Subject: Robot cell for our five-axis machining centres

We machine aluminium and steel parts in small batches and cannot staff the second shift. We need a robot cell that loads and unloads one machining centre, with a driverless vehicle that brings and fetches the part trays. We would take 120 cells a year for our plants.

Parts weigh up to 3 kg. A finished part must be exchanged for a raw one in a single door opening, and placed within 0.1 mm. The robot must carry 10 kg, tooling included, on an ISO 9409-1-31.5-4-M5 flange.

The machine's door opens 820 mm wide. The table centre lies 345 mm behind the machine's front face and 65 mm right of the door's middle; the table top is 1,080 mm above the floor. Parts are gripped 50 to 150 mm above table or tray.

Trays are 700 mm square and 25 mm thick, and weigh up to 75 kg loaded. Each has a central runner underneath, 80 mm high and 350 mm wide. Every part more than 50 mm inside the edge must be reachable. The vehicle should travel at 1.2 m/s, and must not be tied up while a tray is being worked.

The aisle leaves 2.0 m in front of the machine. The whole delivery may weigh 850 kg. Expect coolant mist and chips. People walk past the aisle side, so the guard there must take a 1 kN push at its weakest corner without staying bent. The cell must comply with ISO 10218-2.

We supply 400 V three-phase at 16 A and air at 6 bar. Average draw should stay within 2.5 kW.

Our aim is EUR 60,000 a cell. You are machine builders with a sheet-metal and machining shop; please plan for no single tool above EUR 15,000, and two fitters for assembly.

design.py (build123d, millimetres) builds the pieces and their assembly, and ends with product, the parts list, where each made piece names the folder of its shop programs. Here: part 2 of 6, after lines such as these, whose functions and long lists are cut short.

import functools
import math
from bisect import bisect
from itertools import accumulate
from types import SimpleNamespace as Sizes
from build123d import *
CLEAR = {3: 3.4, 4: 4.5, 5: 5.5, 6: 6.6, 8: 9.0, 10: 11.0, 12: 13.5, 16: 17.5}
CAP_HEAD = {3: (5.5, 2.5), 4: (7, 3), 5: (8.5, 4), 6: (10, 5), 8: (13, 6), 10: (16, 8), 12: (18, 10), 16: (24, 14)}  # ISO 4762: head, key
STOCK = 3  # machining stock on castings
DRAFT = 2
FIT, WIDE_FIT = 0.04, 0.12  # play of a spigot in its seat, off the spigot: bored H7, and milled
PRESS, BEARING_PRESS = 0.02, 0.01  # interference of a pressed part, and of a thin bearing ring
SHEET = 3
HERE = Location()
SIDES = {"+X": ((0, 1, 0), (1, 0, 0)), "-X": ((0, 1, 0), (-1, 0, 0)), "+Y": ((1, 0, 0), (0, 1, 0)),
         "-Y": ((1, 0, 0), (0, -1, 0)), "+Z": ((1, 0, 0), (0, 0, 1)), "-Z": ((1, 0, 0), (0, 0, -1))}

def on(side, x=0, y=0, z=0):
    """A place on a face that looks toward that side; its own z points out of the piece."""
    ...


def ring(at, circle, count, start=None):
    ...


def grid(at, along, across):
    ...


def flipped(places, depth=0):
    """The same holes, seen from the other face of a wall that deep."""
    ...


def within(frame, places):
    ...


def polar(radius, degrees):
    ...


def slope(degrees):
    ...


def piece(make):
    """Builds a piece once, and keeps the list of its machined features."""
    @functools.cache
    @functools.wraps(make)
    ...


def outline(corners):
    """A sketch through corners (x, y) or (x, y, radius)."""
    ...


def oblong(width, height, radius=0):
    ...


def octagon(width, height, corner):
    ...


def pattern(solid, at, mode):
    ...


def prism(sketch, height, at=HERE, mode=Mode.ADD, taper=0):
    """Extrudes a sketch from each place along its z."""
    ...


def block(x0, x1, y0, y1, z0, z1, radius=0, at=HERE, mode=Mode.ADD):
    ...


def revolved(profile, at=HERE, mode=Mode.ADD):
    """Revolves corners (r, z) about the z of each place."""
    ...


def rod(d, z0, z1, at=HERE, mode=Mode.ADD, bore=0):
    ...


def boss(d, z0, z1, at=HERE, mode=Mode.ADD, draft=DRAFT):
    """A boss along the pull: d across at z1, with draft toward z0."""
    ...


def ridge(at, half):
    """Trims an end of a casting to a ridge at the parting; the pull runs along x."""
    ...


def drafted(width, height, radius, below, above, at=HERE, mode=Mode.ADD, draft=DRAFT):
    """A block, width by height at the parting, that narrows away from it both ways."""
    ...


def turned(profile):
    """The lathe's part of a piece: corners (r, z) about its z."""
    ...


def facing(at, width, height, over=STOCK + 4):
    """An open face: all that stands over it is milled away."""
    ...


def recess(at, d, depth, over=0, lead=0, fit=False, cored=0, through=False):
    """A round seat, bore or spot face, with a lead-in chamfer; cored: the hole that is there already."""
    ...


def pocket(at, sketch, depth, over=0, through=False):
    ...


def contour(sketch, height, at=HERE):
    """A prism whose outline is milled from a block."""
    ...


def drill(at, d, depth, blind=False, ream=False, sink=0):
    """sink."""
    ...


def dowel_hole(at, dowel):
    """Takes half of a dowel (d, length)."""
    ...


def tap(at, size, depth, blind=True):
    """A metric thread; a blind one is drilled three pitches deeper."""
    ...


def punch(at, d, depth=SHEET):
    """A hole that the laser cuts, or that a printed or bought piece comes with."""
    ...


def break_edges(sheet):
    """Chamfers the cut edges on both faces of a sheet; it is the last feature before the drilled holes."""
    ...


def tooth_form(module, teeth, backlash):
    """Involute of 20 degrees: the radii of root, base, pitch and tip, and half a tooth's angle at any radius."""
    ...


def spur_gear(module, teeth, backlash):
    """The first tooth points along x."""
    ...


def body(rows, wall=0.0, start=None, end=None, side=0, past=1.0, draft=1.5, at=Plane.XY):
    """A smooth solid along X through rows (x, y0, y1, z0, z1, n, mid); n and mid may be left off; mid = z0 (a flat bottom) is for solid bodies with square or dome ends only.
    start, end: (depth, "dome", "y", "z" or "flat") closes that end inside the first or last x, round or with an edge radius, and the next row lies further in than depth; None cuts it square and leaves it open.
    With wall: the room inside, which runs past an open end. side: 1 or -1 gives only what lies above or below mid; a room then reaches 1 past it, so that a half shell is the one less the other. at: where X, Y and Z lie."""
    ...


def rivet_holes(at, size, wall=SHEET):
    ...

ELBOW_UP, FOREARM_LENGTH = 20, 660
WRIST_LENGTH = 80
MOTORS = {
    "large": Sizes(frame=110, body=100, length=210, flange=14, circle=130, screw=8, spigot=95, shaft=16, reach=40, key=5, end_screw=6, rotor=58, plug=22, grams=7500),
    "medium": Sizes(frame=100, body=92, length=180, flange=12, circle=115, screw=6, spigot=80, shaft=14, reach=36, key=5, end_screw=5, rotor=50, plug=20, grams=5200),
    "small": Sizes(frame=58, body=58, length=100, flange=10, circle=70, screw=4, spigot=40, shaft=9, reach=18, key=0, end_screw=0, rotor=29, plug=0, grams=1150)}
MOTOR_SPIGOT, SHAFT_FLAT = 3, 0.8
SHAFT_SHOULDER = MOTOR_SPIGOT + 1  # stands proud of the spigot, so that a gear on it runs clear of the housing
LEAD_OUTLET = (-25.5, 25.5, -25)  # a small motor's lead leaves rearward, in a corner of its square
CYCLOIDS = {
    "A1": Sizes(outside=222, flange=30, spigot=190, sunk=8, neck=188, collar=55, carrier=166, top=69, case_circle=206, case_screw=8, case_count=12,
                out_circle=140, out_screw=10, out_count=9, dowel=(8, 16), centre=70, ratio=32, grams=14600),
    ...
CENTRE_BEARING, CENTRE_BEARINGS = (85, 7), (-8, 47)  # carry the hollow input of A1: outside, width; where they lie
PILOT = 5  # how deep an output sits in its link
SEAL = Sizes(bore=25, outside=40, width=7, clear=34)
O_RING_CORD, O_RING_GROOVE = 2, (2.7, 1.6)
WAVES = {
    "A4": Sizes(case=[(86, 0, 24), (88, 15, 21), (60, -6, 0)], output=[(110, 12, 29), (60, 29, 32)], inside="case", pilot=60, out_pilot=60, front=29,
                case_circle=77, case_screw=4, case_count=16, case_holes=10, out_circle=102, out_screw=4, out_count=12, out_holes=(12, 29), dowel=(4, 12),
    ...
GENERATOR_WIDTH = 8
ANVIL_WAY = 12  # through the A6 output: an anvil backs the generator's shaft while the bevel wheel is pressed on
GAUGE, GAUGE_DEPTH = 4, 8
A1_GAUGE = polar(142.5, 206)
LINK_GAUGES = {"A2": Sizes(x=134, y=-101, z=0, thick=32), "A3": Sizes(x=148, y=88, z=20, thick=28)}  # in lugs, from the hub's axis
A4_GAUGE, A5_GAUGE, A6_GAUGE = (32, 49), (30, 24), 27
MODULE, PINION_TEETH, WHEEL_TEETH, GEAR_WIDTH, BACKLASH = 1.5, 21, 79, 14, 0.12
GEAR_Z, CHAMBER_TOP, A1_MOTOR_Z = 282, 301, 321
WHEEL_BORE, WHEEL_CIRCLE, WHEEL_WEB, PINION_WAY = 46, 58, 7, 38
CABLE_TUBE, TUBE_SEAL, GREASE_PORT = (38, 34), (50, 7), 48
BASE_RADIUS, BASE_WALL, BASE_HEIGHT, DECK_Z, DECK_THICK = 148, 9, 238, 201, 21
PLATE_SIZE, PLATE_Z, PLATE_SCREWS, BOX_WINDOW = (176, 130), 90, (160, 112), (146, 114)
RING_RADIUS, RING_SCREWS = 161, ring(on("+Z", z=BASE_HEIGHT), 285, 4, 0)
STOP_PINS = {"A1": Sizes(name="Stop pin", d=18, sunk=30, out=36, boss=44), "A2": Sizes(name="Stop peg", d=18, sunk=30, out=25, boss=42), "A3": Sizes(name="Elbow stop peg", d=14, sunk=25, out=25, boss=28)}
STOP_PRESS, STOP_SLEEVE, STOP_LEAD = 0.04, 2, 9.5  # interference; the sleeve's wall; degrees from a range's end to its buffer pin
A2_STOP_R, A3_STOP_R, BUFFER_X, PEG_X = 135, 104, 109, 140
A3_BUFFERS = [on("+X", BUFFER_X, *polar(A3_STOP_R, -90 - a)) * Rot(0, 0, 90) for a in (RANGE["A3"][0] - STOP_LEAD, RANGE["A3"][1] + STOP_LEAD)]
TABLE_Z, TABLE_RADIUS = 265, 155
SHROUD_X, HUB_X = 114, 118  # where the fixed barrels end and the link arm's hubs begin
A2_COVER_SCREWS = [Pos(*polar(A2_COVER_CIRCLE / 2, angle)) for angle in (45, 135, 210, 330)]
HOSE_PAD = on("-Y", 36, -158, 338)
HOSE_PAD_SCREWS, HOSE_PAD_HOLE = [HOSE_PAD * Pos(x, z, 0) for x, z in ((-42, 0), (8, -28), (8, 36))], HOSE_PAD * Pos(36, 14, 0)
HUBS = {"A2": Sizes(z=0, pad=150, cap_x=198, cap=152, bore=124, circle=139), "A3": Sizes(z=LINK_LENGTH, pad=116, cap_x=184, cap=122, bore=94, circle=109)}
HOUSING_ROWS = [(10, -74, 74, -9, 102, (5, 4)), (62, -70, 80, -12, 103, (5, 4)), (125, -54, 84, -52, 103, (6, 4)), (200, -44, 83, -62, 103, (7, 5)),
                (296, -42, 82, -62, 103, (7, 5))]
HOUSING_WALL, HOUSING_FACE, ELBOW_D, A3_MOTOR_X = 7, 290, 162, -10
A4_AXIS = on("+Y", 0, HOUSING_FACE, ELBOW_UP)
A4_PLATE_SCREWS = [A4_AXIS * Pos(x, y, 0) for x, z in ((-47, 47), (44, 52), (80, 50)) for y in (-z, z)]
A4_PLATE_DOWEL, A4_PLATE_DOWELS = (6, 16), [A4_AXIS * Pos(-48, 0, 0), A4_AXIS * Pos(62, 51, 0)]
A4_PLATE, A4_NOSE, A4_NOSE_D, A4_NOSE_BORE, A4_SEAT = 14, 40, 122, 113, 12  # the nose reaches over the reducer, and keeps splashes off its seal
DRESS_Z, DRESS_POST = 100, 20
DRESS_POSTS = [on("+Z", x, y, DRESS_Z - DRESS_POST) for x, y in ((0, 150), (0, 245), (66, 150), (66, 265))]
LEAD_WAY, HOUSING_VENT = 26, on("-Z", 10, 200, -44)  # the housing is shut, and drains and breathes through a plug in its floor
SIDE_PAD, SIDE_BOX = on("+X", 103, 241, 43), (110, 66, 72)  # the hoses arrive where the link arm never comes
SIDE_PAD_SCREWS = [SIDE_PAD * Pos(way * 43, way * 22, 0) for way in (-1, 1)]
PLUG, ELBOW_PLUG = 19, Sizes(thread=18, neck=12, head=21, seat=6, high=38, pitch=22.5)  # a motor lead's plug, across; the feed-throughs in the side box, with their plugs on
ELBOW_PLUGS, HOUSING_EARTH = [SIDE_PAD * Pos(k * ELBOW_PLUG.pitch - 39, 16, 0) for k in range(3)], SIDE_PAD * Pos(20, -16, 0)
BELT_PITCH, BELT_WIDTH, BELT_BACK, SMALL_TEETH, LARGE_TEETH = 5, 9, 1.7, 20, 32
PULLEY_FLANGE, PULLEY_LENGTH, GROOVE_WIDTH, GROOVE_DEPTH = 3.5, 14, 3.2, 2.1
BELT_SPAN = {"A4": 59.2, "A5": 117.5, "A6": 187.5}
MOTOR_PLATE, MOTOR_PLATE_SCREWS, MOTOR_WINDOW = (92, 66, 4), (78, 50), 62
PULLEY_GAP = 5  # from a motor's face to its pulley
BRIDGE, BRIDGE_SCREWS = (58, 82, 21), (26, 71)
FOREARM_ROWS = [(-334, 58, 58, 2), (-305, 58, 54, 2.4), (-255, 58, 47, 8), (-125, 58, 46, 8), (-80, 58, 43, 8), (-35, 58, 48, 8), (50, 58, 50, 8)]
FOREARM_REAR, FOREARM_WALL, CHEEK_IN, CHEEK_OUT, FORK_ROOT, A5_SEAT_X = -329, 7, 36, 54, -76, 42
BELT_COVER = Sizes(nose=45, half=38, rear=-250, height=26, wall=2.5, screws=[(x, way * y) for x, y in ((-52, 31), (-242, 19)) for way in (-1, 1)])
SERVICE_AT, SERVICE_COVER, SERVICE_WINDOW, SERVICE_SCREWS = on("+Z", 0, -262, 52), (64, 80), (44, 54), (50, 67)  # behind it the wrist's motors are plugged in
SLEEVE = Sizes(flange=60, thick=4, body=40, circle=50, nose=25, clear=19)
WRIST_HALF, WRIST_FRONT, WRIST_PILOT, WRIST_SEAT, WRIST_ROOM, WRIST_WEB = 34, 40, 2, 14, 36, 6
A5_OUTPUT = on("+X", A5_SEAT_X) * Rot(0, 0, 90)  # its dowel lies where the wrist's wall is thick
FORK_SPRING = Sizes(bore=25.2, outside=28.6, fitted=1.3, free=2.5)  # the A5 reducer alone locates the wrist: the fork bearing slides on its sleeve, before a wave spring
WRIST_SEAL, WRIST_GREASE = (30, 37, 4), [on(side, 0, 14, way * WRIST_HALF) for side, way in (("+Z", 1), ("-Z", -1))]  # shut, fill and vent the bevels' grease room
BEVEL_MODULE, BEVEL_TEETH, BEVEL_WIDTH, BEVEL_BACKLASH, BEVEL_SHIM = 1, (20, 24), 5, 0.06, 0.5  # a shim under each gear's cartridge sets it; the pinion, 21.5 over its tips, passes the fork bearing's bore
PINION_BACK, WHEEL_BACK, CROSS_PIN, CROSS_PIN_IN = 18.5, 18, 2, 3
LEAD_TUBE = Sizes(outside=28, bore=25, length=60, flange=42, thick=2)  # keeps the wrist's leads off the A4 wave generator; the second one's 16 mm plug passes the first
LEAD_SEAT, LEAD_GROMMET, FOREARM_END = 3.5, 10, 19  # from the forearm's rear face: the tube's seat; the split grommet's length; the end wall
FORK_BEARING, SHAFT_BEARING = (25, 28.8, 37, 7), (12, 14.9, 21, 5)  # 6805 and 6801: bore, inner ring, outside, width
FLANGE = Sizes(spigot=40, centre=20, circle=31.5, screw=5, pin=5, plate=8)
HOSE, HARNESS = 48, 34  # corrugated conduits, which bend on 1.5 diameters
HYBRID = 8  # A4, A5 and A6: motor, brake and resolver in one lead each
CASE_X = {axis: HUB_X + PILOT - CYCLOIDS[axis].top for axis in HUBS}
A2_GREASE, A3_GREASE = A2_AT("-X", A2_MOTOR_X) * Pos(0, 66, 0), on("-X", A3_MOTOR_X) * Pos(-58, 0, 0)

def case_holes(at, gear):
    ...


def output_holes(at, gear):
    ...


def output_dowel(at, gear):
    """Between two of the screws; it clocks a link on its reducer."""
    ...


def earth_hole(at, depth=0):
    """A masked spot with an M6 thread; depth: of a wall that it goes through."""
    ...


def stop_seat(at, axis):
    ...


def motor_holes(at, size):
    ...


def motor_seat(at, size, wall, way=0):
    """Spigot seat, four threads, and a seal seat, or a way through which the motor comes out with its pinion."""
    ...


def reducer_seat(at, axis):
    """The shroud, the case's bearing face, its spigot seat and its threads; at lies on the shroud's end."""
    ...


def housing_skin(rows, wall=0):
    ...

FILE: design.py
@functools.cache
def housing_form():
    with BuildPart() as form:
        add(housing_skin(HOUSING_ROWS))
        ridge(A4_AXIS * Pos(0, 0, 5.5), 110)
        r = ELBOW_D / 2
        revolved([(0, A3_MOTOR_X - STOCK), (r + 2.5, A3_MOTOR_X - STOCK, 5), (r + 4, 0.5), (r, SHROUD_X + STOCK), (0, SHROUD_X + STOCK)], on("+X") * Rot(0, 0, 180))
        boss(STOP_PINS["A3"].boss, 0, BUFFER_X + STOCK, [p * Pos(0, 0, -BUFFER_X) for p in A3_BUFFERS])
        boss(20, 0, SHROUD_X, on("+X", 0, LINK_GAUGES["A3"].y, LINK_GAUGES["A3"].z))
        drafted(SIDE_BOX[0] - 4, SIDE_BOX[1] + 4, 8, 0, 46 + STOCK, SIDE_PAD * Pos(-4, 0, -46))
    return form.part


@functools.cache
def housing_cores():
    gear = CYCLOIDS["A3"]
    with BuildPart() as room:
        add(housing_skin(HOUSING_ROWS, HOUSING_WALL))
        block(-90, 120, 0, HOUSING_ROWS[1][0], -90, 110, mode=Mode.SUBTRACT)
        rod(ELBOW_D - 4, -80, 130, on("+X"), Mode.SUBTRACT)
        block(-90, 120, HOUSING_FACE - 18, HOUSING_FACE + 10, -80, 110, mode=Mode.SUBTRACT)
        rod(22, -18, 10, DRESS_POSTS, Mode.SUBTRACT)
        rod(STOP_PINS["A3"].boss - 2, -STOP_PINS["A3"].sunk - 5, 0, A3_BUFFERS, Mode.SUBTRACT)
        drafted(80, 78, 10, -30, 89, on("+X", 0, HOUSING_FACE + 8, ELBOW_UP), draft=1.5)
    with BuildPart() as chamber:
        r, shroud, ledge, floor = gear.spigot / 2 - STOCK, gear.outside / 2 - 2, CASE_X["A3"] + STOCK, A3_MOTOR_X + 18
        revolved([(0, floor), (70, floor, 6), (70, 50, 6), (r, 58), (r, ledge), (shroud, ledge, 4), (shroud, SHROUD_X + STOCK), (shroud - 2, SHROUD_X + 40), (0, SHROUD_X + 40)], on("+X"))
    return [room.part, chamber.part]


@piece
def make_arm_housing():
    with BuildPart() as housing:
        add(housing_form())
        add(housing_cores(), mode=Mode.SUBTRACT)
        recess(on("+X", SHROUD_X), ELBOW_D + 3, 0, over=STOCK + 1, cored=CYCLOIDS["A3"].outside - 8)
        reducer_seat(on("+X", SHROUD_X), "A3")
        drill(on("+X", SHROUD_X, LINK_GAUGES["A3"].y, LINK_GAUGES["A3"].z), GAUGE, GAUGE_DEPTH, blind=True, ream=True)
        recess(A3_BUFFERS, STOP_PINS["A3"].boss + 2, 0, over=STOCK + 1)
        stop_seat(A3_BUFFERS, "A3")
        recess(on("-X", A3_MOTOR_X), 140, 0, over=10)
        motor_seat(on("-X", A3_MOTOR_X), "medium", 18)
        tap(A3_GREASE, 8, 18, blind=False)
        facing(A4_AXIS * Pos(20, 0, 0), 180, 136)
        pocket(A4_AXIS * Pos(29, 0, 0), oblong(126, 86, 10.5), 19)
        tap(A4_PLATE_SCREWS, 6, 13)
        dowel_hole(A4_PLATE_DOWELS, A4_PLATE_DOWEL)
        recess(DRESS_POSTS, 19, 0, over=6)
        tap(DRESS_POSTS, 6, 12)
        tap(HOUSING_VENT, 8, HOUSING_WALL + 2, blind=False)
        pocket(SIDE_PAD, oblong(SIDE_BOX[0] + 20, SIDE_BOX[1] + 24, 10.5), 0, over=STOCK + 1)
        tap(SIDE_PAD_SCREWS, 5, 9.5)
        tap(ELBOW_PLUGS, ELBOW_PLUG.thread, 16, blind=False)
        earth_hole(HOUSING_EARTH, 11)
    return housing.part


def forearm_skin(rows, wall=0, **ends):
    return body([(y, -w, w, -h, h, n, 0) for y, w, h, n in rows], wall, past=0, draft=2.5, at=Plane((0, 0, 0), (0, 1, 0), (0, 0, 1)), **ends)


WRIST_MOTORS = {"A5": on("+X", CHEEK_OUT, -BELT_SPAN["A5"]), "A6": on("-X", -CHEEK_OUT, -BELT_SPAN["A6"])}
CHEEKS = [on("+X", CHEEK_OUT), on("-X", -CHEEK_OUT)]
BELT_COVER_SCREWS = [cheek * Pos(*at, 0) for cheek in CHEEKS for at in BELT_COVER.screws]
A5_GAUGE_AT = on("-X", -CHEEK_OUT, *A5_GAUGE)


@functools.cache
def forearm_form():
    with BuildPart() as form:
        add(forearm_skin(FOREARM_ROWS, end=(FOREARM_ROWS[-1][2], "y")))
        ridge(on("-Y", y=FOREARM_REAR - 4.5) * Rot(0, 0, 90), 60)
        drafted(SERVICE_COVER[0] + 4, SERVICE_COVER[1] + 4, 8, 0, SERVICE_AT.position.Z + STOCK, Pos(0, SERVICE_AT.position.Y, 0))
        drafted(2 * CHEEK_IN, 160, 10, -70, 70, Pos(0, FORK_ROOT + 80, 0), Mode.SUBTRACT, draft=-1)
    return form.part


@functools.cache
def forearm_cores():
    inner = CHEEK_OUT - FOREARM_WALL
    rows = [(FOREARM_REAR + FOREARM_END, 48, 46, 2.3), (-295, 48, 44, 2.8), (-255, inner, 40, 7), (-125, inner + 0.5, 39, 8), (FORK_ROOT - 9, inner + 0.5, 36, 8)]
    with BuildPart() as room:
        add(forearm_skin(rows))
        for at in WRIST_MOTORS.values():
            drafted(46, MOTOR_WINDOW - 2 * STOCK, 6, -27, 27, Pos(at.position.X + math.copysign(9, at.position.X), at.position.Y, 0))
        drafted(SERVICE_WINDOW[0] - 2, SERVICE_WINDOW[1] - 2, 6, 0, SERVICE_AT.position.Z + 25, Pos(0, SERVICE_AT.position.Y, 0))
    return [room.part]


@piece
def make_forearm():
    a4, a5, rear = WAVES["A4"], WAVES["A5"], on("-Y", y=FOREARM_REAR)
    with BuildPart() as forearm:
        add(forearm_form())
        add(forearm_cores(), mode=Mode.SUBTRACT)
        for cheek in CHEEKS:
            pocket(cheek * Pos(-114, 0, 0), oblong(376, 112, 10.5), 0, over=5)
        recess(CHEEKS[0], a5.case[0][0] + 1, CHEEK_OUT - A5_SEAT_X)
        recess(on("+X", A5_SEAT_X), a5.pilot, A5_SEAT_X - CHEEK_IN, lead=0.5, fit=True, through=True)
        tap(case_holes(on("+X", A5_SEAT_X), a5), a5.case_screw, A5_SEAT_X - CHEEK_IN, blind=False)
        sunk = SLEEVE.thick + BEVEL_SHIM
        sleeve = CHEEKS[1] * Pos(0, 0, -sunk)
        recess(CHEEKS[1], SLEEVE.flange + 1, sunk)
        recess(sleeve, SLEEVE.body, CHEEK_OUT - sunk - CHEEK_IN, lead=0.5, fit=True, through=True)
        tap(ring(sleeve, SLEEVE.circle, 4), 4, 9)
        for at in WRIST_MOTORS.values():
            pocket(at, oblong(MOTOR_WINDOW, MOTOR_WINDOW, 5.5), 14, through=True)
            tap(grid(at, *MOTOR_PLATE_SCREWS), 4, 10)
        tap(BELT_COVER_SCREWS, 4, 9)
        tap(A5_GAUGE_AT, 6, 8)
        drill(A5_GAUGE_AT, GAUGE, CHEEK_OUT - CHEEK_IN, ream=True)
        drill(on("-X", -FOREARM_ROWS[0][1] - 1, HOUSING_FACE + A4_GAUGE[1] - FOREARM_LENGTH), GAUGE, GAUGE_DEPTH, blind=True, ream=True)
        pocket(SERVICE_AT, oblong(SERVICE_COVER[0] + 14, SERVICE_COVER[1] + 10, 10.5), 0, over=STOCK + 2)
        pocket(SERVICE_AT, oblong(*SERVICE_WINDOW, 6.5), 18, through=True)
        tap(grid(SERVICE_AT, *SERVICE_SCREWS), 4, 8.5)
        facing(rear, 122, 122)
        recess(rear, a4.out_pilot, LEAD_SEAT, lead=0.5, fit=True)
        recess(rear * Pos(0, 0, -LEAD_SEAT), LEAD_TUBE.flange, LEAD_TUBE.thick)
        recess(rear * Pos(0, 0, -LEAD_SEAT - LEAD_TUBE.thick), LEAD_TUBE.outside, FOREARM_END - LEAD_SEAT - LEAD_TUBE.thick, through=True)
        tap(output_holes(rear, a4), a4.out_screw, 10)
        dowel_hole(output_dowel(rear, a4), a4.dowel)
    return forearm.part


# ---------------------------------------------------------------- motors and reducers, bought; shafts point along z


def motor_layout(m):
    """Where stator, rear bearing, brake and resolver lie behind the flange."""
    at = lambda share: -round(share * m.length)
    return Sizes(room=m.body / 2 - 4, journal=m.shaft / 2 + (2 if m.key else 0.5), race=m.shaft + 1, width=m.flange // 2, stator=(at(0.57), -m.flange - 3), wall=(at(0.59) - m.flange // 2, at(0.59)),
                 brake=(at(0.8), at(0.66)), resolver=(at(0.94), at(0.84)))


@piece
def make_motor_housing(size):
    m = MOTORS[size]
    inside = motor_layout(m)
    cap = inside.brake[0] - 2
    with BuildPart() as housing:
        block(-m.frame / 2, m.frame / 2, -m.frame / 2, m.frame / 2, -m.flange, 0, 11 if m.plug else 6)
        rod(m.spigot - FIT, 0, MOTOR_SPIGOT)
        prism(outline(octagon(m.body, m.body, round(0.23 * m.body))), cap + m.flange, Pos(0, 0, -m.flange))
        revolved([(0, cap), (m.body / 2 - 1, cap), (m.body / 2 - 1, -m.length, 4), (0, -m.length)])
        if m.plug:
            for x in (-14, 14):  # sockets for power and resolver
                block(x - 11, x + 11, -m.body / 2 - m.plug, -m.body / 2 + 4, 12 - m.length, 42 - m.length, 4)
            punch(motor_holes(HERE, size), CLEAR[m.screw], m.flange)
        else:
            tap(motor_holes(HERE, size), m.screw, 7)
            rod(8.5, 0, -m.flange - LEAD_OUTLET[2], Pos(*LEAD_OUTLET))
        seat, end = -m.flange + inside.width, 3 - m.length
        revolved([(0, MOTOR_SPIGOT), (inside.journal + 0.5, MOTOR_SPIGOT), (inside.journal + 0.5, seat), (inside.race, seat), (inside.race, -m.flange), (inside.room, -m.flange),
                  (inside.room, inside.wall[1]), (inside.race, inside.wall[1]), (inside.race, inside.wall[0]), (inside.room, inside.wall[0]), (inside.room, cap),
                  (inside.room - 3, cap), (inside.room - 3, end), (0, end)], mode=Mode.SUBTRACT)
    return housing.part


@piece
def make_motor_stator(size):
    m = MOTORS[size]
    inside = motor_layout(m)
    (z0, z1), bore, head = inside.stator, m.rotor / 2 + 0.5, m.flange - 3
    with BuildPart() as stator:
        revolved([(bore, z0 + head), (bore + 2, z0 + head), (bore + 2, z0), (inside.room - 3, z0), (inside.room - 3, z0 + head), (inside.room, z0 + head), (inside.room, z1 - head),
                  (inside.room - 3, z1 - head), (inside.room - 3, z1), (bore + 2, z1), (bore + 2, z1 - head), (bore, z1 - head)])
    return stator.part


@piece
def make_motor_rotor(size):
    m = MOTORS[size]
    inside = motor_layout(m)
    disc = sum(inside.brake) / 2
    with BuildPart() as rotor:
        revolved([(0, m.reach), (m.shaft / 2 - 0.52, m.reach), (m.shaft / 2 - 0.02, m.reach - 0.5), (m.shaft / 2 - 0.02, SHAFT_SHOULDER), (inside.journal - 0.02, SHAFT_SHOULDER),
                  (inside.journal - 0.02, inside.resolver[0]), (0, inside.resolver[0])])
        rod(2 * inside.journal + 4, inside.wall[1] + 0.1, -m.flange - 0.1)
        rod(m.rotor, inside.stator[0] + m.flange - 3, inside.stator[1] - m.flange + 3)  # magnets
        rod(2 * inside.room - 10, disc - 1.5, disc + 1.5)  # brake disc
        rod(m.rotor / 2 + 4, *inside.resolver)
        if m.key:
            block(0, m.shaft / 2 + 2, -m.key / 2 + 0.05, m.key / 2 - 0.05, 8, m.reach - 4)  # DIN 6885 key
            tap(Pos(0, 0, m.reach), m.end_screw, 13)
        else:
            block(m.shaft / 2 - SHAFT_FLAT, m.shaft, -m.shaft, m.shaft, PULLEY_GAP + 1, m.reach, mode=Mode.SUBTRACT)
    return rotor.part


@piece
def make_motor_brake(size):
    inside = motor_layout(MOTORS[size])
    disc = sum(inside.brake) / 2
    with BuildPart() as brake:
        rod(2 * inside.room, *inside.brake, bore=2 * inside.journal + 3)
        rod(2 * inside.room - 8, disc - 1.7, disc + 1.7, mode=Mode.SUBTRACT)
    return brake.part


@piece
def make_resolver(size):
    m = MOTORS[size]
    inside = motor_layout(m)
    with BuildPart() as resolver:
        rod(2 * inside.room - 6, *inside.resolver, bore=m.rotor / 2 + 5)
    return resolver.part


def main_bearing(gear):
    """Bore, outside and width of a cycloidal reducer's two angular contact bearings."""
    return gear.out_circle + gear.out_screw + 4, gear.spigot - 12, 11


@piece
def make_cycloid_case(axis):
    gear = CYCLOIDS[axis]
    bore, outside, width = main_bearing(gear)
    spigot, (groove, deep), lower, upper = (gear.spigot - WIDE_FIT) / 2, O_RING_GROOVE, 3 + width - gear.sunk, gear.collar - width
    with BuildPart() as case:
        revolved([(outside / 2, -gear.sunk), (spigot - 0.8, -gear.sunk), (spigot, 0.8 - gear.sunk), (spigot, -4 - groove / 2), (spigot - deep, -4 - groove / 2), (spigot - deep, -4 + groove / 2),
                  (spigot, -4 + groove / 2), (spigot, 0), (gear.outside / 2, 0), (gear.outside / 2, gear.flange), (gear.neck / 2, gear.flange), (gear.neck / 2, gear.collar),
                  (outside / 2, gear.collar), (outside / 2, upper), (bore / 2 + 0.5, upper), (bore / 2 + 0.5, lower), (outside / 2, lower)])
        punch(case_holes(Pos(0, 0, gear.flange), gear), CLEAR[gear.case_screw], gear.flange)
    return case.part


@piece
def make_cycloid_carrier(axis):
    gear = CYCLOIDS[axis]
    journal, rim = main_bearing(gear)[0] / 2 - 0.02, (gear.carrier - WIDE_FIT) / 2
    with BuildPart() as carrier:
        revolved([(gear.centre / 2, -gear.sunk), (journal + 3, -gear.sunk), (journal + 3, 2.9 - gear.sunk), (journal, 2.9 - gear.sunk), (journal, gear.collar + 0.1), (journal + 3, gear.collar + 0.1),
                  (journal + 3, gear.collar + 1), (rim, gear.collar + 1), (rim, gear.top - 0.5), (rim - 0.5, gear.top), (gear.centre / 2, gear.top)])
        rod(gear.centre + 20, 0, 10, mode=Mode.SUBTRACT)  # room of the spur stage
        tap(output_holes(Pos(0, 0, gear.top), gear), gear.out_screw, 2.1 * gear.out_screw)
        punch(output_dowel(Pos(0, 0, gear.top), gear), gear.dowel[0], gear.dowel[1] / 2 + 1)
        if axis == "A1":
            punch(Pos(GREASE_PORT, 0, gear.top), 8, gear.top)
            rod(CENTRE_BEARING[0], 0, CENTRE_BEARING[1], [Pos(0, 0, z) for z in CENTRE_BEARINGS], Mode.SUBTRACT)
    return carrier.part


def keyed_bore(m, z0, z1):
    rod(m.shaft, z0, z1, mode=Mode.SUBTRACT)
    block(0, m.shaft / 2 + 2.3, -m.key / 2, m.key / 2, z0, z1, mode=Mode.SUBTRACT)


@piece
def make_input_gear(size, spur, length):
    """From the motor's face: a keyed sleeve with the seal's land, and the pinion of the reducer's spur stage."""
    m = MOTORS[size]
    with BuildPart() as gear:
        rod(SEAL.bore, SHAFT_SHOULDER + 0.5, length, bore=CLEAR[m.end_screw])
        rod(SEAL.bore + 19, spur + 0.2, spur + 9.8, bore=SEAL.bore - 1)
        keyed_bore(m, 0, m.reach)
    return gear.part


@piece
def make_hollow_input():
    gear, face = CYCLOIDS["A1"], TABLE_Z - GEAR_Z
    with BuildPart() as shaft:
        rod(gear.centre - 0.1, face, gear.collar, bore=CABLE_TUBE[0] + 2)
        rod(gear.centre + 19, 0.2, 9.8, bore=CABLE_TUBE[0] + 2)
        rod(WHEEL_BORE - FIT, face - 4, face, bore=CABLE_TUBE[0] + 2)
        tap(ring(on("-Z", z=face), WHEEL_CIRCLE, 6), 5, 10)
    return shaft.part


def wave_shaft(axis):
    return WAVES[axis].shaft + (PRESS if axis == "A6" else -FIT)


def wave_room(axis):
    """Takes out what the generator, its shaft and its two bearings fill."""
    gear = WAVES[axis]
    rod(gear.generator + 0.2, gear.disc - 0.1, gear.disc + GENERATOR_WIDTH + 0.1, mode=Mode.SUBTRACT)
    rod(gear.shaft + 0.5, gear.tail, gear.nose + math.copysign(0.5, gear.nose), mode=Mode.SUBTRACT)
    rod(gear.bearing[0], 0, gear.bearing[1], [Pos(0, 0, z) for z in gear.races], Mode.SUBTRACT)


def wave_member(axis, name):
    """Case or output: its steps, less the other's if that runs inside it."""
    gear = WAVES[axis]
    for d, z0, z1 in getattr(gear, name):
        rod(d - FIT, z0, z1)
    for d, z0, z1 in getattr(gear, gear.inside) * (gear.inside != name):
        rod(d + 0.1, z0 - 0.05, z1 + 0.05, mode=Mode.SUBTRACT)
    wave_room(axis)


@piece
def make_wave_case(axis):
    gear = WAVES[axis]
    with BuildPart() as case:
        wave_member(axis, "case")
        if axis == "A4":
            tap(case_holes(on("-Z"), gear), gear.case_screw, gear.case_holes)
        else:
            punch(case_holes(Pos(0, 0, gear.case_holes[1]), gear), CLEAR[gear.case_screw], gear.case_holes[1])
    return case.part


@piece
def make_wave_output(axis):
    gear = WAVES[axis]
    face = on("+Z" if gear.front > 0 else "-Z", z=gear.front)
    with BuildPart() as output:
        wave_member(axis, "output")
        punch(output_dowel(face, gear), gear.dowel[0], gear.dowel[1] / 2 + 1)
        if axis == "A4":
            punch(output_holes(face, gear), CLEAR[gear.out_screw], gear.front - gear.out_holes[0])
        else:
            tap(output_holes(face, gear), gear.out_screw, gear.out_holes)
        if axis == "A6":
            punch(face, FLANGE.centre, 3)
            punch(face, ANVIL_WAY, gear.front - gear.nose)
    return output.part


@piece
def make_wave_generator(axis):
    gear = WAVES[axis]
    with BuildPart() as generator:
        rod(gear.generator, gear.disc, gear.disc + GENERATOR_WIDTH, bore=gear.bore)
        rod(wave_shaft(axis), gear.tail, gear.nose, bore=gear.bore)
        if axis == "A6":
            punch(on("+X", gear.shaft, 0, WHEEL_BACK - CROSS_PIN_IN - WRIST_FRONT), CROSS_PIN, 2 * gear.shaft)
        else:
            block(gear.shaft / 2 - SHAFT_FLAT, gear.shaft, -gear.shaft, gear.shaft, *sorted((gear.tail, gear.tail - math.copysign(12, gear.tail))), mode=Mode.SUBTRACT)
    return generator.part

@piece
def make_bevel_gear(teeth, mate, back):
    """A straight bevel gear, from its cone's apex. At the heel its teeth are those of a spur gear on the back cone; the pinion has a tooth along x, the wheel a gap."""
    r, z, bore = teeth * BEVEL_MODULE / 2, mate * BEVEL_MODULE / 2, WAVES["A6"].shaft / 2
    along, across = Vector(r, 0, z).normalized(), Vector(z, 0, -r).normalized()
    root, base, pitch, tip, half = tooth_form(BEVEL_MODULE, teeth / across.X, BEVEL_BACKLASH)
    toe = 1 - BEVEL_WIDTH / math.hypot(r, z)

    def tooth(share):
        corner = lambda radius, way: (Vector(*polar(radius, way * half(radius))) - Vector(pitch, 0)) * share
        with BuildSketch(Plane(Vector(r, 0, z) * share, across, along), mode=Mode.PRIVATE) as sketch:
            with BuildLine():
                for way in (-1, 1):
                    ThreePointArc(corner(base, way), corner(pitch, way), corner(tip, way))
                Line(corner(tip, -1), corner(tip, 1))
                Polyline(corner(base, -1), corner(root - 0.3, -1), corner(root - 0.3, 1), corner(base, 1))
            make_face()
        return sketch.sketch

    under = lambda depth, share: ((r - depth * across.X) * share, (z - depth * across.Z) * share)
    front, heel = under(pitch - root + 0.6, toe - 0.02), under(pitch - root + 0.6, 1.02)
    with BuildPart() as gear:
        revolved([(bore, front[1]), front, under(pitch - root, toe - 0.02), under(pitch - root, 1.02), heel, (2 * bore, heel[1]), (2 * bore, back), (bore, back)])
        pattern(loft([tooth(toe), tooth(1)], ruled=True, mode=Mode.PRIVATE), ring(HERE, 0, teeth, 180 / teeth * (teeth > mate)), Mode.ADD)
        punch(on("+X", 2 * bore, 0, back - CROSS_PIN_IN), CROSS_PIN, 4 * bore)
    return gear.part


def pulley_radius(teeth):
    return round(teeth * BELT_PITCH / math.pi / 2 - 0.57, 2)


@piece
def make_belt(span, teeth):
    """From the motor's pulley at the origin to the driven one along x."""
    r0, r1 = pulley_radius(SMALL_TEETH), pulley_radius(teeth)
    lean = math.degrees(math.asin((r1 - r0) / span))

    def loop(grown):
        a, b = Vector(*polar(r0 + grown, 90 + lean)), Vector(span, 0) + Vector(*polar(r1 + grown, 90 + lean))
        with BuildSketch() as sketch:
            with BuildLine():
                Line(a, b)
                ThreePointArc(b, (span + r1 + grown, 0), (b.X, -b.Y))
                Line((b.X, -b.Y), (a.X, -a.Y))
                ThreePointArc((a.X, -a.Y), (-r0 - grown, 0), a)
            make_face()
        return sketch.sketch

    with BuildPart() as belt:
        prism(loop(BELT_BACK), BELT_WIDTH)
        prism(loop(0), BELT_WIDTH, mode=Mode.SUBTRACT)
        free = range(15, int(span) - 14, BELT_PITCH)  # teeth of the free spans
        rod(3, 0, BELT_WIDTH, [Rot(0, 0, way * lean) * Pos(s, way * (r0 - 0.4), 0) for s in free for way in (-1, 1)])
    return belt.part


# ---------------------------------------------------------------- gears, pulleys and shafts

PINION_HUB = MOTORS["large"].reach - SHAFT_SHOULDER + 0.5  # length over all
PULLEY_SCREW = PULLEY_FLANGE + 5


@piece
def make_a1_pinion():
    m, tip = MOTORS["large"], MODULE * (PINION_TEETH + 2) / 2
    with BuildPart() as pinion:
        turned([(m.shaft / 2, 0), (tip, 0), (tip, GEAR_WIDTH + 3), (SEAL.bore / 2, GEAR_WIDTH + 3), (SEAL.bore / 2, PINION_HUB - 1), (SEAL.bore / 2 - 0.5, PINION_HUB), (m.shaft / 2, PINION_HUB)])
        prism(spur_gear(MODULE, PINION_TEETH, BACKLASH), PINION_HUB, mode=Mode.INTERSECT)
        keyed_bore(m, 0, PINION_HUB)
    return pinion.part


@piece
def make_a1_centre_gear():
    tip, bore = MODULE * (WHEEL_TEETH + 2) / 2, WHEEL_BORE / 2
    with BuildPart() as wheel:
        turned([(bore, 0.5), (bore + 0.5, 0), (tip, 0), (tip, GEAR_WIDTH), (tip - 12, GEAR_WIDTH), (tip - 12, WHEEL_WEB), (bore, WHEEL_WEB)])
        prism(spur_gear(MODULE, WHEEL_TEETH, BACKLASH), GEAR_WIDTH, mode=Mode.INTERSECT)
        drill(ring(on("+Z", z=WHEEL_WEB), WHEEL_CIRCLE, 6), CLEAR[5], WHEEL_WEB)
    return wheel.part


@piece
def make_cable_tube():
    """Bonded into the column; its lower end runs in the base's lip seal and shuts the A1 grease in."""
    outside, bore, seat, end = CABLE_TUBE[0] / 2, CABLE_TUBE[1] / 2, (CABLE_TUBE[0] - FIT) / 2, DECK_Z - PILOT - TUBE_SEAL[1] - 3 - CHAMBER_TOP
    with BuildPart() as sleeve:
        turned([(bore + 0.8, end), (outside - 0.6, end), (outside, end + 1.5), (outside, -2), (outside + 3, -2), (outside + 3, 0), (seat, 0), (seat, 18), (seat - 0.5, 19), (bore + 0.8, 19),
                (bore, 18.2), (bore, end + 0.8)])
    return sleeve.part


@piece
def make_lead_tube():
    t = LEAD_TUBE
    flange, bore = t.flange / 2 - 0.1, t.bore / 2
    with BuildPart() as sleeve:
        turned([(bore, 0.05 - t.thick), (flange, 0.05 - t.thick), (flange, 0), (t.outside / 2, 0), (t.outside / 2, t.length - 0.5), (t.outside / 2 - 0.5, t.length), (bore, t.length)])
    return sleeve.part


@piece
def make_pulley(teeth, bore):
    r = pulley_radius(teeth)
    with BuildPart() as pulley:
        turned([(bore / 2, 0.4), (bore / 2 + 0.4, 0), (r + 3, 0), (r + 3, PULLEY_FLANGE), (r, PULLEY_FLANGE), (r, PULLEY_LENGTH), (bore / 2, PULLEY_LENGTH)])
        with BuildSketch() as groove:
            SlotOverall(2 * GROOVE_DEPTH + 2, GROOVE_WIDTH)
        pocket(ring(on("+Z", z=PULLEY_LENGTH), 2 * r + 2, teeth), groove.sketch, PULLEY_LENGTH - PULLEY_FLANGE)
        tap(on("+X", r, 0, PULLEY_SCREW), 4, r - bore / 2 + 0.6, blind=False)
    return pulley.part


SLEEVE_SEAT = CHEEK_OUT - SLEEVE.thick  # from the wrist centre
SLEEVE_NOSE = WRIST_HALF - WRIST_SEAT - SLEEVE_SEAT


@piece
def make_bearing_sleeve():
    seat, width, cheek = (SHAFT_BEARING[2] - BEARING_PRESS) / 2, SHAFT_BEARING[3], CHEEK_IN - SLEEVE_SEAT
    spigot, nose, land, shoulder = (SLEEVE.body - FIT) / 2, (SLEEVE.nose - FIT) / 2, WRIST_SEAL[0] / 2, SLEEVE_NOSE + FORK_BEARING[3] + FORK_SPRING.fitted
    with BuildPart() as sleeve:
        turned([(seat, SLEEVE_NOSE), (nose - 0.3, SLEEVE_NOSE), (nose, SLEEVE_NOSE + 0.3), (nose, shoulder), (land - 0.6, shoulder), (land, shoulder + 1), (land, cheek), (spigot - 0.5, cheek),
                (spigot, cheek + 0.5), (spigot, 0), (SLEEVE.flange / 2, 0), (SLEEVE.flange / 2, SLEEVE.thick), (seat, SLEEVE.thick), (seat, SLEEVE.thick - width), (SLEEVE.clear / 2, SLEEVE.thick - width),
                (SLEEVE.clear / 2, SLEEVE_NOSE + width), (seat, SLEEVE_NOSE + width)])
        drill(ring(on("+Z", z=SLEEVE.thick), SLEEVE.circle, 4), CLEAR[4], SLEEVE.thick)
    return sleeve.part


@piece
def make_bevel_shaft():
    journal, end, tail, pulley = SHAFT_BEARING[0] / 2, (WAVES["A6"].shaft + PRESS) / 2, (MOTORS["small"].shaft - FIT) / 2, SLEEVE.thick + PULLEY_GAP
    collar, tip, top = PINION_BACK - SLEEVE_SEAT, 9 - SLEEVE_SEAT, pulley + PULLEY_LENGTH
    with BuildPart() as shaft:
        turned([(0, tip), (end - 0.4, tip), (end, tip + 0.8), (end, collar), (journal + 1.3, collar), (journal + 1.3, SLEEVE_NOSE), (journal, SLEEVE_NOSE), (journal, pulley - 0.6),
                (journal - 0.4, pulley - 0.2), (tail, pulley - 0.2), (tail, top - 0.4), (tail - 0.4, top), (0, top)])
        pocket(on("+X", tail - SHAFT_FLAT + FIT / 2, 0, pulley + PULLEY_SCREW), oblong(20, 7, 3.1), 0, over=2)
        drill(on("+X", end, 0, collar - CROSS_PIN_IN), CROSS_PIN, 2 * end)
    return shaft.part


@piece
def make_shaft_spacer():
    with BuildPart() as spacer:
        turned([(SHAFT_BEARING[0] / 2 + 0.05, 0), (SHAFT_BEARING[0] / 2 + 1.3, 0), (SHAFT_BEARING[0] / 2 + 1.3, PULLEY_GAP), (SHAFT_BEARING[0] / 2 + 0.05, PULLEY_GAP)])
    return spacer.part


FLANGE_Y = WRIST_FRONT + WAVES["A6"].front


@piece
def make_tool_flange():
    gear, face = WAVES["A6"], WRIST_LENGTH - FLANGE_Y
    pilot, spigot, centre = (FLANGE.centre - FIT) / 2, (FLANGE.spigot - FIT) / 2, FLANGE.centre / 2
    with BuildPart() as flange:
        turned([(0, -2.5), (pilot - 0.4, -2.5), (pilot, -2.1), (pilot, 0), (gear.out_pilot / 2, 0), (gear.out_pilot / 2, FLANGE.plate), (spigot, FLANGE.plate), (spigot, face - 0.5), (spigot - 0.5, face),
                (centre + 0.4, face), (centre, face - 0.4), (centre, face - 6), (0, face - 6)])
        drill(output_holes(on("+Z", z=FLANGE.plate), gear), CLEAR[gear.out_screw], FLANGE.plate)
        tap(ring(on("+Z", z=face), FLANGE.circle, 4), FLANGE.screw, 8)
        drill(on("+Z", FLANGE.circle / 2, 0, face), FLANGE.pin, 6, blind=True, ream=True)
        drill(output_dowel(on("+Z", z=FLANGE.plate), gear), gear.dowel[0], FLANGE.plate, ream=True)
        drill(on("-Y", 0, -gear.out_pilot / 2, FLANGE.plate / 2), GAUGE, 6, blind=True, ream=True)
    return flange.part


@piece
def make_stop_pin(axis):
    p = STOP_PINS[axis]
    r = (p.d + STOP_PRESS) / 2
    with BuildPart() as pin:
        turned([(0, -p.sunk), (r - 0.5, -p.sunk), (r, 1.5 - p.sunk), (r, p.out - 1), (r - 1, p.out), (0, p.out)])
    return pin.part


@piece
def make_shim(bore, outside, circle, count, screw):
    """Cut in a set from 0.2 to 0.8 thick; the one that sets the backlash is fitted."""
    with BuildPart() as shim:
        rod(outside, 0, BEVEL_SHIM, bore=bore + 0.3)
        punch(ring(Pos(0, 0, BEVEL_SHIM), circle, count), CLEAR[screw], BEVEL_SHIM)
    return shim.part


# ---------------------------------------------------------------- milled and laser-cut pieces of the arm

A4_MOTOR_X, A4_COUNTERBORE = BELT_SPAN["A4"], 4.5


@piece
def make_a4_plate():
    gear, (_, _, _, left, right, _) = WAVES["A4"], HOUSING_ROWS[-1]
    with BuildPart() as plate:
        contour(Pos((left + right) / 2, 0) * oblong(right - left - 2, -2 * left - 2, 28), A4_PLATE)
        with BuildSketch() as nose:
            Circle(A4_NOSE_D / 2)
        contour(nose.sketch, A4_NOSE - A4_PLATE, Pos(0, 0, A4_PLATE))
        recess(on("+Z", z=A4_NOSE), A4_NOSE_BORE, A4_NOSE - A4_SEAT, lead=0.5)
        recess(on("+Z", z=A4_SEAT), gear.pilot, A4_SEAT, lead=0.5, fit=True, through=True)
        heads = case_holes(on("-Z", z=A4_COUNTERBORE), gear)
        recess(heads, CAP_HEAD[gear.case_screw][0] + 1, 0, over=A4_COUNTERBORE)
        drill(heads, CLEAR[gear.case_screw], A4_SEAT - A4_COUNTERBORE)
        drill([Pos(0, 0, A4_PLATE) * A4_AXIS.inverse() * p for p in A4_PLATE_SCREWS], CLEAR[6], A4_PLATE)
        tap(grid(on("-Z", A4_MOTOR_X), *BRIDGE_SCREWS), 4, 10.3)
        fixed, sliding = flipped(within(A4_AXIS.inverse(), A4_PLATE_DOWELS))
        dowel_hole(fixed, A4_PLATE_DOWEL)
        slot = Location(Plane(sliding.position, x_dir=sliding.position - fixed.position, z_dir=(0, 0, -1)))  # the second dowel only clocks the plate
        pocket(slot, oblong(A4_PLATE_DOWEL[0] + 2, A4_PLATE_DOWEL[0] + 0.02, 2.75), A4_PLATE_DOWEL[1] / 2 + 1)
        drill(on("-X", -A4_NOSE_D / 2, 0, A4_GAUGE[0]), GAUGE, (A4_NOSE_D - A4_NOSE_BORE) / 2 + 0.5, ream=True)
    return plate.part


@piece
def make_a4_motor_bridge():
    (width, height, deep), m = BRIDGE, MOTORS["small"]
    with BuildPart() as bridge:
        contour(oblong(width, height, 4), deep)
        pocket(on("+Z", z=deep), oblong(width + 24, m.frame + 2, 6.5), deep - MOTOR_PLATE[2])
        recess(on("+Z", z=MOTOR_PLATE[2]), m.spigot, MOTOR_PLATE[2], fit=True, through=True)
        drill(motor_holes(on("+Z", z=MOTOR_PLATE[2]), "small"), CLEAR[m.screw], MOTOR_PLATE[2])
        drill(grid(on("+Z", z=deep), *BRIDGE_SCREWS), CLEAR[4] + 0.5, deep)  # the play tensions the belt
    return bridge.part


@piece
def make_motor_plate():
    (length, width, thick), m = MOTOR_PLATE, MOTORS["small"]
    with BuildPart() as plate:
        with BuildSketch():
            RectangleRounded(length, width, 5)
            Circle(m.spigot / 2 + 0.15, mode=Mode.SUBTRACT)
            with PolarLocations(m.circle / 2, 4, 45):
                Circle(CLEAR[m.screw] / 2, mode=Mode.SUBTRACT)
            with GridLocations(*MOTOR_PLATE_SCREWS, 2, 2):  # slots to tension the belt
                SlotCenterToCenter(2, CLEAR[4], mode=Mode.SUBTRACT)
        extrude(amount=thick)
    return plate.part


WRIST_PLUG, WRIST_PLUG_SCREWS, WRIST_SOCKETS = (38, 30, 26), 24, (19, 17)  # the sockets: apart, under the cover


@piece
def make_service_cover():
    with BuildPart() as cover:
        prism(oblong(*SERVICE_COVER, 6), SHEET)
        punch(grid(Pos(0, 0, SHEET), *SERVICE_SCREWS) + grid(Pos(0, 0, SHEET), WRIST_PLUG_SCREWS, 0), CLEAR[4])
    return cover.part


@piece
def make_wrist_connector():
    """Hangs under the service cover, and lifts out with it: two keyed sockets toward the motors, two plugs from the harness below."""
    wide, long, high = WRIST_PLUG
    with BuildPart() as connector:
        block(-wide / 2, wide / 2, -long / 2, long / 2, -high, 0, 3)
        rod(16, 0, 8, grid(on("+Y", 0, long / 2, -WRIST_SOCKETS[1]), WRIST_SOCKETS[0], 0) + grid(on("-Z", z=-high), WRIST_SOCKETS[0], 0))
        tap(grid(HERE, WRIST_PLUG_SCREWS, 0), 4, 8.5)
    return connector.part


@piece
def make_wrist_body():
    a5, a6, r, nose = WAVES["A5"], WAVES["A6"], WRIST_HALF, WRIST_FRONT - BEVEL_SHIM
    front, right, left, face = on("+Y", y=nose), on("+X", r), on("-X", -r), A5_OUTPUT * Pos(0, 0, a5.front)
    sunk, pilot = r - face.position.X - WRIST_PILOT, 0.5 - a6.case[1][1]
    with BuildPart() as wrist:
        with BuildSketch() as side:
            with BuildLine():
                ThreePointArc((0, r), (-r, 0), (0, -r))
                Polyline((0, -r), (nose, -r), (nose, r), (0, r))
            make_face()
        contour(side.sketch, 2 * r, on("+X", -r))
        recess(right, a5.case[2][0] + 2, sunk)
        recess(right * Pos(0, 0, -sunk), a5.out_pilot, WRIST_PILOT, lead=0.4, fit=True)
        drill(output_holes(face, a5), CLEAR[a5.out_screw], WRIST_WEB)
        dowel_hole(output_dowel(face, a5), a5.dowel)
        recess(left, FORK_BEARING[2] - PRESS, WRIST_SEAT, lead=0.4, fit=True)  # takes the fork bearing, and the seal before it
        recess(left * Pos(0, 0, -WRIST_SEAT), FORK_BEARING[2] - 4, 18)
        recess(flipped(output_holes(face, a5), WRIST_WEB), CAP_HEAD[a5.out_screw][0] + 1, 0, over=face.position.X - WRIST_WEB + r - WRIST_SEAT)  # the output's screws go in through that seat
        recess(front, a6.pilot, pilot, lead=0.4, fit=True)
        recess(front * Pos(0, 0, -pilot), WRIST_ROOM, nose + 12)
        tap(WRIST_GREASE, 8, r - WRIST_ROOM / 2 + 2, blind=False)
        drill([on("-X", -r, *A5_GAUGE), on("+Z", 0, A6_GAUGE, r)], GAUGE, GAUGE_DEPTH, blind=True, ream=True)
        tap(case_holes(front, a6), a6.case_screw, 9)
    return wrist.part


@piece
def make_lead_grommet():
    """Slit, so that it closes round the wrist's two leads; it grips them, and shuts the forearm."""
    with BuildPart() as grommet:
        rod(LEAD_TUBE.outside + 0.4, -LEAD_GROMMET, 0)
        punch(grid(HERE, HYBRID + 2, 0), HYBRID, LEAD_GROMMET)
    return grommet.part


@piece
def make_elbow_connector():
    """With its plug screwed on; the lead behind it is moulded in."""
    p = ELBOW_PLUG
    with BuildPart() as connector:
        revolved([(0, -p.neck), (p.thread / 2, -p.neck), (p.thread / 2, 0), (p.head / 2, 0), (p.head / 2, p.seat), (PLUG / 2, p.seat), (PLUG / 2, p.high - 10), (HYBRID / 2 + 2, p.high), (0, p.high)])
    return connector.part


SOCKETS = [Sizes(name="Motor socket", at=(-50, 0), size=(43, 94), cut_out=(35, 82), screws=(32, 103), outlet=24),  # EN 175301-801, size 16 B
           Sizes(name="Data socket", at=(33, 0), size=(26, 40), cut_out=(19, 33), screws=(0, 52), outlet=16)]
SOCKET_SCREWS = [p for s in SOCKETS for p in grid(on("+Z", *s.at, SHEET), *s.screws)]
AIR_INLET, TOOL_INLET = (-18, -28), (-18, 28)
BOARD, BOARD_HOLES, BOARD_POST, BOARD_X = (74, 92, 1.6), (64, 82), 20, 33
BOARD_INLET, BOARD_SOCKETS = (-18, 37), [(x, y) for y in (-24, -34) for x in (-18, 0, 18)]


@piece
def make_connector_plate():
    with BuildPart() as plate:
        with BuildSketch():
            RectangleRounded(*PLATE_SIZE, 6)
            with GridLocations(*PLATE_SCREWS, 2, 2):
                Circle(CLEAR[5] / 2, mode=Mode.SUBTRACT)
            for s in SOCKETS:
                with Locations(s.at):
                    RectangleRounded(*s.cut_out, 2, mode=Mode.SUBTRACT)
            with Locations(AIR_INLET):
                Circle(7.25, mode=Mode.SUBTRACT)
            with Locations(TOOL_INLET):
                Circle(6.25, mode=Mode.SUBTRACT)
        extrude(amount=SHEET)
        drill(grid(on("+Z", BOARD_X, 0, SHEET), *BOARD_HOLES), 4.2, SHEET, ream=True)
        rivet_holes(SOCKET_SCREWS, 4)
    return plate.part


@piece
def make_socket(index):
    """A keyed industrial socket with its plug's hood locked on."""
    s = SOCKETS[index]
    x, y = s.size[0] / 2, s.size[1] / 2
    with BuildPart() as plug:
        prism(oblong(s.size[0], s.screws[1] + 10, 4), 4)
        prism(oblong(s.cut_out[0] - 1, s.cut_out[1] - 1, 2), -12)
        block(-x, x, -y, y, 4, 26, 4)
        prism(oblong(2 * x - 2, 2 * y - 2, 5), 44, Pos(0, 0, 26), taper=3)
        rod(s.outlet, 0, y + 8, on("-Y", z=52))
        punch(grid(Pos(0, 0, 4), *s.screws), CLEAR[4], 4)
    return plug.part


@piece
def make_resolver_board():
    with BuildPart() as board:
        with BuildSketch():
            RectangleRounded(*BOARD[:2], 5)
            with GridLocations(*BOARD_HOLES, 2, 2):
                Circle(1.6, mode=Mode.SUBTRACT)
        extrude(amount=BOARD[2])
    return board.part


@piece
def make_standoff():
    with BuildPart() as post:
        rod(4.2, 0, BOARD_POST, bore=3)
    return post.part


# ---------------------------------------------------------------- covers; a moulded one has a room, which the mould's core fills

WALL, WELL_DRAFT, WELL_SEAT = 3, 0.8, 4
COVE = WALL / 2  # radius of the inside corners between walls
RING_TOP, RING_SKIRT, RING_BORE = TABLE_Z - 3 - BASE_HEIGHT, -10, 135
RING_WELLS = [Pos(0, 0, -BASE_HEIGHT) * p for p in RING_SCREWS]
CAP_THICK = 5
MOTOR_COVER = Sizes(across=212, corner=44, drop=14, height=108, wells=A2_COVER_SCREWS)
BELT_COVER_WELLS = [Pos(*at, 0) for at in BELT_COVER.screws]


def coved(room):
    """A room with all its edges rounded, but for those of its mouth."""
    return room.fillet(COVE, [edge for edge in room.edges() if edge.center().Z > 1])


def well_bosses(at, size, height):
    """Taken out of a cover's room."""
    boss(CAP_HEAD[size][0] + 6, height, 0, at, Mode.SUBTRACT, WELL_DRAFT)


def wells(at, size, height):
    """Screw heads sit deep in these, on a floor at the rim."""
    boss(CAP_HEAD[size][0] + 1, height, WELL_SEAT, at, Mode.SUBTRACT, WELL_DRAFT)
    rod(CLEAR[size], 0, WELL_SEAT, at, Mode.SUBTRACT)


@functools.cache
def cover_ring_room():
    with BuildPart() as room:
        revolved([(0, RING_SKIRT), (RING_RADIUS - WALL, RING_SKIRT), (RING_RADIUS - WALL - 0.7, 8, 3), (150, RING_TOP - WALL, 3), (0, RING_TOP - WALL)])
        well_bosses(RING_WELLS, 4, RING_TOP)
    return room.part


@piece
def make_cover_ring():
    with BuildPart() as cover:
        revolved([(RING_BORE, RING_SKIRT), (RING_RADIUS, RING_SKIRT), (RING_RADIUS - 0.7, 9, 6), (151.5, RING_TOP, 6), (RING_BORE, RING_TOP)])
        add(cover_ring_room(), mode=Mode.SUBTRACT)
        wells(RING_WELLS, 4, RING_TOP)
        boss(GAUGE + 2, RING_TOP, 0, Pos(*A1_GAUGE), Mode.SUBTRACT, WELL_DRAFT)
    return cover.part


@piece
def make_hub_cap(axis):
    hub = HUBS[axis]
    r, spigot = hub.cap / 2 - 1, hub.bore / 2 - 0.4
    with BuildPart() as cap:
        revolved([(HARNESS / 2 + 1, 3), (spigot - 3, 0), (spigot - 3, -5), (spigot, -5), (spigot, 0), (r, 0), (r, CAP_THICK, 2), (spigot - 3, CAP_THICK),
                  (HARNESS / 2 + 5, CAP_THICK + 2), (HARNESS / 2 + 5, CAP_THICK + 8), (HARNESS / 2 + 1, CAP_THICK + 8)])
        punch(ring(Pos(0, 0, CAP_THICK), hub.circle, 4), CLEAR[4], CAP_THICK)
    return cap.part


def motor_cover_skin(wall):
    c = MOTOR_COVER
    rim = lambda less: outline([(x, y + c.drop, 11 - wall) for x, y in octagon(c.across - 2 * less, c.across - 2 * less, c.corner - 0.6 * less)])
    return loft([rim(wall), Pos(0, 0, c.height - 14 - wall / 3) * rim(3 + wall), Pos(0, 0, c.height - wall) * rim(13 + wall / 2)], ruled=True, mode=Mode.PRIVATE)


@functools.cache
def a2_motor_cover_room():
    roof, tip = MOTOR_COVER.height - WALL, CAP_HEAD[5][0] / 2 + 3
    root = tip + roof * slope(WELL_DRAFT)
    with BuildPart() as room:
        add(coved(motor_cover_skin(WALL)))
        revolved([(0, 0), (tip, 0), (root, roof, COVE), (root + 2 * COVE, roof), (root + 2 * COVE, roof + 1), (0, roof + 1)], MOTOR_COVER.wells, Mode.SUBTRACT)  # the wells' bosses
    return room.part


@piece
def make_a2_motor_cover():
    c = MOTOR_COVER
    with BuildPart() as cover:
        add(motor_cover_skin(0))
        add(a2_motor_cover_room(), mode=Mode.SUBTRACT)
        wells(c.wells, 5, c.height)
        block(-30, 30, -2, 2, c.height - WALL, c.height, 1.5, [Pos(0, c.drop + y, 0) for y in range(-40, 41, 10)], Mode.SUBTRACT)  # vents
    return cover.part


def belt_cover_skin(wall):
    c = BELT_COVER

    def plan(z):
        less = wall + z * slope(DRAFT)
        half, nose = c.half - less, c.nose - less
        with BuildSketch() as sketch:
            with BuildLine():
                ThreePointArc(polar(nose, 96), (nose, 0), polar(nose, -96))
                FilletPolyline(polar(nose, -96), (-68, -half), (c.rear + less, -half), (c.rear + less, half), (-68, half), polar(nose, 96), radius=14 - less)
            make_face()
        return Pos(0, 0, z) * sketch.sketch

    solid = loft([plan(0), plan(c.height - wall)], ruled=True, mode=Mode.PRIVATE).solid()
    return solid.fillet(9 - wall, solid.edges().group_by(Axis.Z)[-1])


@functools.cache
def belt_cover_room():
    with BuildPart() as room:
        add(belt_cover_skin(BELT_COVER.wall))
        well_bosses(BELT_COVER_WELLS, 4, BELT_COVER.height)
    return room.part


@piece
def make_belt_cover():
    with BuildPart() as cover:
        add(belt_cover_skin(0))
        add(belt_cover_room(), mode=Mode.SUBTRACT)
        wells(BELT_COVER_WELLS, 4, BELT_COVER.height)
    return cover.part


# ---------------------------------------------------------------- dress pack

HOLDER_HEIGHT, HOLDER_SEAT = 56, 14
STAR_HEIGHT, STAR_FOOT, STAR_SCREWS = 72, 8, 58
DRESS_THICK = 5
DRESS_TOP = DRESS_Z + DRESS_THICK
STARS = [on("+Z", -35, 100, DRESS_TOP), on("+Z", -14, 295, DRESS_TOP)]
LOOP_HOLDER = on("+Z", -215, 40, DRESS_TOP)
ELBOW_BOX_AT = on("+Z", 58, 12, DRESS_TOP)
SHUT_OFF = 3  # draft of walls with arches, where the mould's halves meet
HOSE_BOXES = {  # arches: side, middle, width, height
    "column": Sizes(size=(124, 120, 58), screws=[HOSE_PAD.inverse() * p for p in HOSE_PAD_SCREWS], arches=[("+X", 5, 90, 52), ("-X", 27, 34, 38)], eyes=[]),
    "side": Sizes(size=SIDE_BOX, screws=within(SIDE_PAD.inverse(), SIDE_PAD_SCREWS), arches=[("+Y", 25, 16, 17), ("-X", -4, 18, 17)], eyes=[(-22, 7, HARNESS), (22, -1, HOSE)]),
    "elbow": Sizes(size=(92, 132, 58), screws=grid(HERE, 0, 102), arches=[("-X", -20, 52, 52)], eyes=[])}
ARCH_LEADS, ARCH_LEAD_HEIGHT, GROMMET_LIP = [((-4, 6), (4, 5)), ((-4, 7), (4.5, 5))], 8, 1.2  # through the side box's grommets (place, diameter): air and signals; A3 and its resolver
ELBOW_BOX_SCREWS = within(ELBOW_BOX_AT, HOSE_BOXES["elbow"].screws)
HUB_CAPS = {axis: on("+X", hub.cap_x, 0, hub.z) for axis, hub in HUBS.items()}
STAR_NUTS = [p for star in STARS for p in grid(star, 0, STAR_SCREWS)]
DRESS_WAY = on("+Z", 82, 5, DRESS_TOP)


@piece
def make_dress_plate():
    with BuildPart() as plate:
        prism(outline([(-245, 12, 12), (-150, -22, 30), (-20, -56, 20), (106, -56, 8), (106, 262, 20), (30, 338, 12), (-58, 338, 12), (-92, 130, 40), (-245, 70, 12)]), DRESS_THICK)
        top = Pos(0, 0, -DRESS_Z)
        punch([Pos(0, 0, DRESS_POST + DRESS_THICK) * top * p for p in DRESS_POSTS], CLEAR[6], DRESS_THICK)
        punch(top * DRESS_WAY, LEAD_WAY, DRESS_THICK)
        punch(top * LOOP_HOLDER, CLEAR[8], DRESS_THICK)
        break_edges(plate)
        rivet_holes(within(top, STAR_NUTS), 6, DRESS_THICK)
        tap(within(top, ELBOW_BOX_SCREWS), 5, DRESS_THICK, blind=False)
    return plate.part


@piece
def make_hose_holder():
    """The hose runs along y."""
    eye = on("-Y", z=HOLDER_HEIGHT)
    with BuildPart() as holder:
        revolved([(0, 0), (16, 0), (16, 5), (12, 10), (12, HOLDER_HEIGHT - 20), (0, HOLDER_HEIGHT - 20)])
        revolved([(0, -14), (HOSE / 2 + 9, -14, 3), (HOSE / 2 + 9, 14, 3), (0, 14)], eye)
        rod(HOSE + 2, -15, 15, eye, Mode.SUBTRACT)
        rod(CLEAR[8], 0, HOLDER_SEAT, mode=Mode.SUBTRACT)
        rod(15, HOLDER_SEAT, HOLDER_HEIGHT + HOSE, mode=Mode.SUBTRACT)
    return holder.part


@piece
def make_star_holder():
    eye = on("-Y", z=STAR_HEIGHT)
    with BuildPart() as holder:
        prism(outline([(*polar(r, 45 * k), corner) for k in range(8) for r, corner in [(92, 9) if k % 2 else (43, 30)]]), 30, eye * Pos(0, 0, -15))
        rod(HOSE + 24, -22, 22, eye)
        block(-18, 18, -14, 14, STAR_FOOT - 1, STAR_HEIGHT - 30)
        block(-22, 22, -STAR_SCREWS / 2 - 9, STAR_SCREWS / 2 + 9, 0, STAR_FOOT, 6)
        rod(HOSE + 3, -23, 23, eye, Mode.SUBTRACT)
        punch(grid(Pos(0, 0, STAR_FOOT), 0, STAR_SCREWS), CLEAR[6], STAR_FOOT)
    return holder.part


def box_skin(box, wall=0):
    length, width, high = box.size
    with BuildPart(mode=Mode.PRIVATE) as skin:
        drafted(length - 2 * wall, width - 2 * wall, 8 - wall, 0, high - wall, draft=SHUT_OFF)
        fillet(skin.edges().group_by(Axis.Z)[-1], 4 - wall)
    return skin.part


def arch_face(box, side, middle):
    """On the foot of a box's wall; z points out, and y up or down."""
    return Location(Plane((0, middle, 0) if side[1] == "X" else (middle, 0, 0), *SIDES[side])) * Pos(0, 0, box.size[side[1] == "Y"] / 2)


def arch(wide, high, face):
    r, up = min(wide / 2 - 1, high / 2, 24), math.copysign(high, (face * Pos(0, 1, 0)).position.Z)
    return outline([(-wide / 2 - 3, 0), (wide / 2 + 3, 0), (wide / 2, up, r), (-wide / 2, up, r)])


@piece
def make_arch_grommet(index):
    """In the side box's coordinates. Slit, so that it closes round two leads that have their plugs on; its lips straddle the wall, and the pad shuts it in."""
    box = HOSE_BOXES["side"]
    side, middle, wide, high = box.arches[index]
    face = arch_face(box, side, middle)
    with BuildPart() as grommet:
        prism(arch(wide + 0.4, high + 0.2, face), -WALL - 0.5, face)
        for z in (GROMMET_LIP, -WALL - 0.5):
            prism(arch(wide + 3, high + 1.5, face), -GROMMET_LIP, face * Pos(0, 0, z))
        for along, d in ARCH_LEADS[index]:
            punch(Pos(0, 0, ARCH_LEAD_HEIGHT) * face * Pos(along, 0, GROMMET_LIP), d, WALL + 0.5 + 2 * GROMMET_LIP)
    return grommet.part


def side_box_cells():
    """The side box's screws stand in the corners, each behind a rib that takes its pull."""
    box = HOSE_BOXES["side"]
    length, width, high = box.size
    corners = [Pos(p.position + Vector(1, 1) * math.copysign(9.5, p.position.X)) for p in box.screws]
    with BuildPart(mode=Mode.PRIVATE) as cells:
        drafted(length - 2 * WALL, width - 2 * WALL, 8 - WALL, 0, high - WALL, draft=SHUT_OFF)
        with BuildPart(mode=Mode.SUBTRACT):
            drafted(30, 30, 5, 0, high, corners, draft=-WELL_DRAFT)
            drafted(27, 27, 2.8, 0, high, corners, Mode.SUBTRACT, WELL_DRAFT)
    return [coved(cell) for cell in cells.solids()]


@functools.cache
def hose_box_room(name):
    """With the arches that the hoses pass through."""
    box = HOSE_BOXES[name]
    with BuildPart() as room:
        for side, middle, wide, high in box.arches:
            face = arch_face(box, side, middle)
            prism(arch(wide, high, face), 9, face * Pos(0, 0, -8))
        add(box_skin(box), mode=Mode.INTERSECT)
        if name == "side":
            add(side_box_cells())
        else:
            add(box_skin(box, WALL))
            boss(11, box.size[2], 0, box.screws, Mode.SUBTRACT, WELL_DRAFT)
        for x, y, d in box.eyes:
            boss(d + 0.6, box.size[2] - WALL - COVE, box.size[2], Pos(x, y, 0))
        boss(CLEAR[5], 0, box.size[2], box.screws, draft=WELL_DRAFT)
    return room.part


@piece
def make_hose_box(name):
    box = HOSE_BOXES[name]
    with BuildPart() as cover:
        add(box_skin(box))
        add(hose_box_room(name), mode=Mode.SUBTRACT)
    return cover.part


# ---------------------------------------------------------------- double gripper, from the tool flange's face

ADAPTER = Sizes(x=46, y=40, sunk=4, top=80, wall=11, floor=10)
NECK = (52, 56, 33)
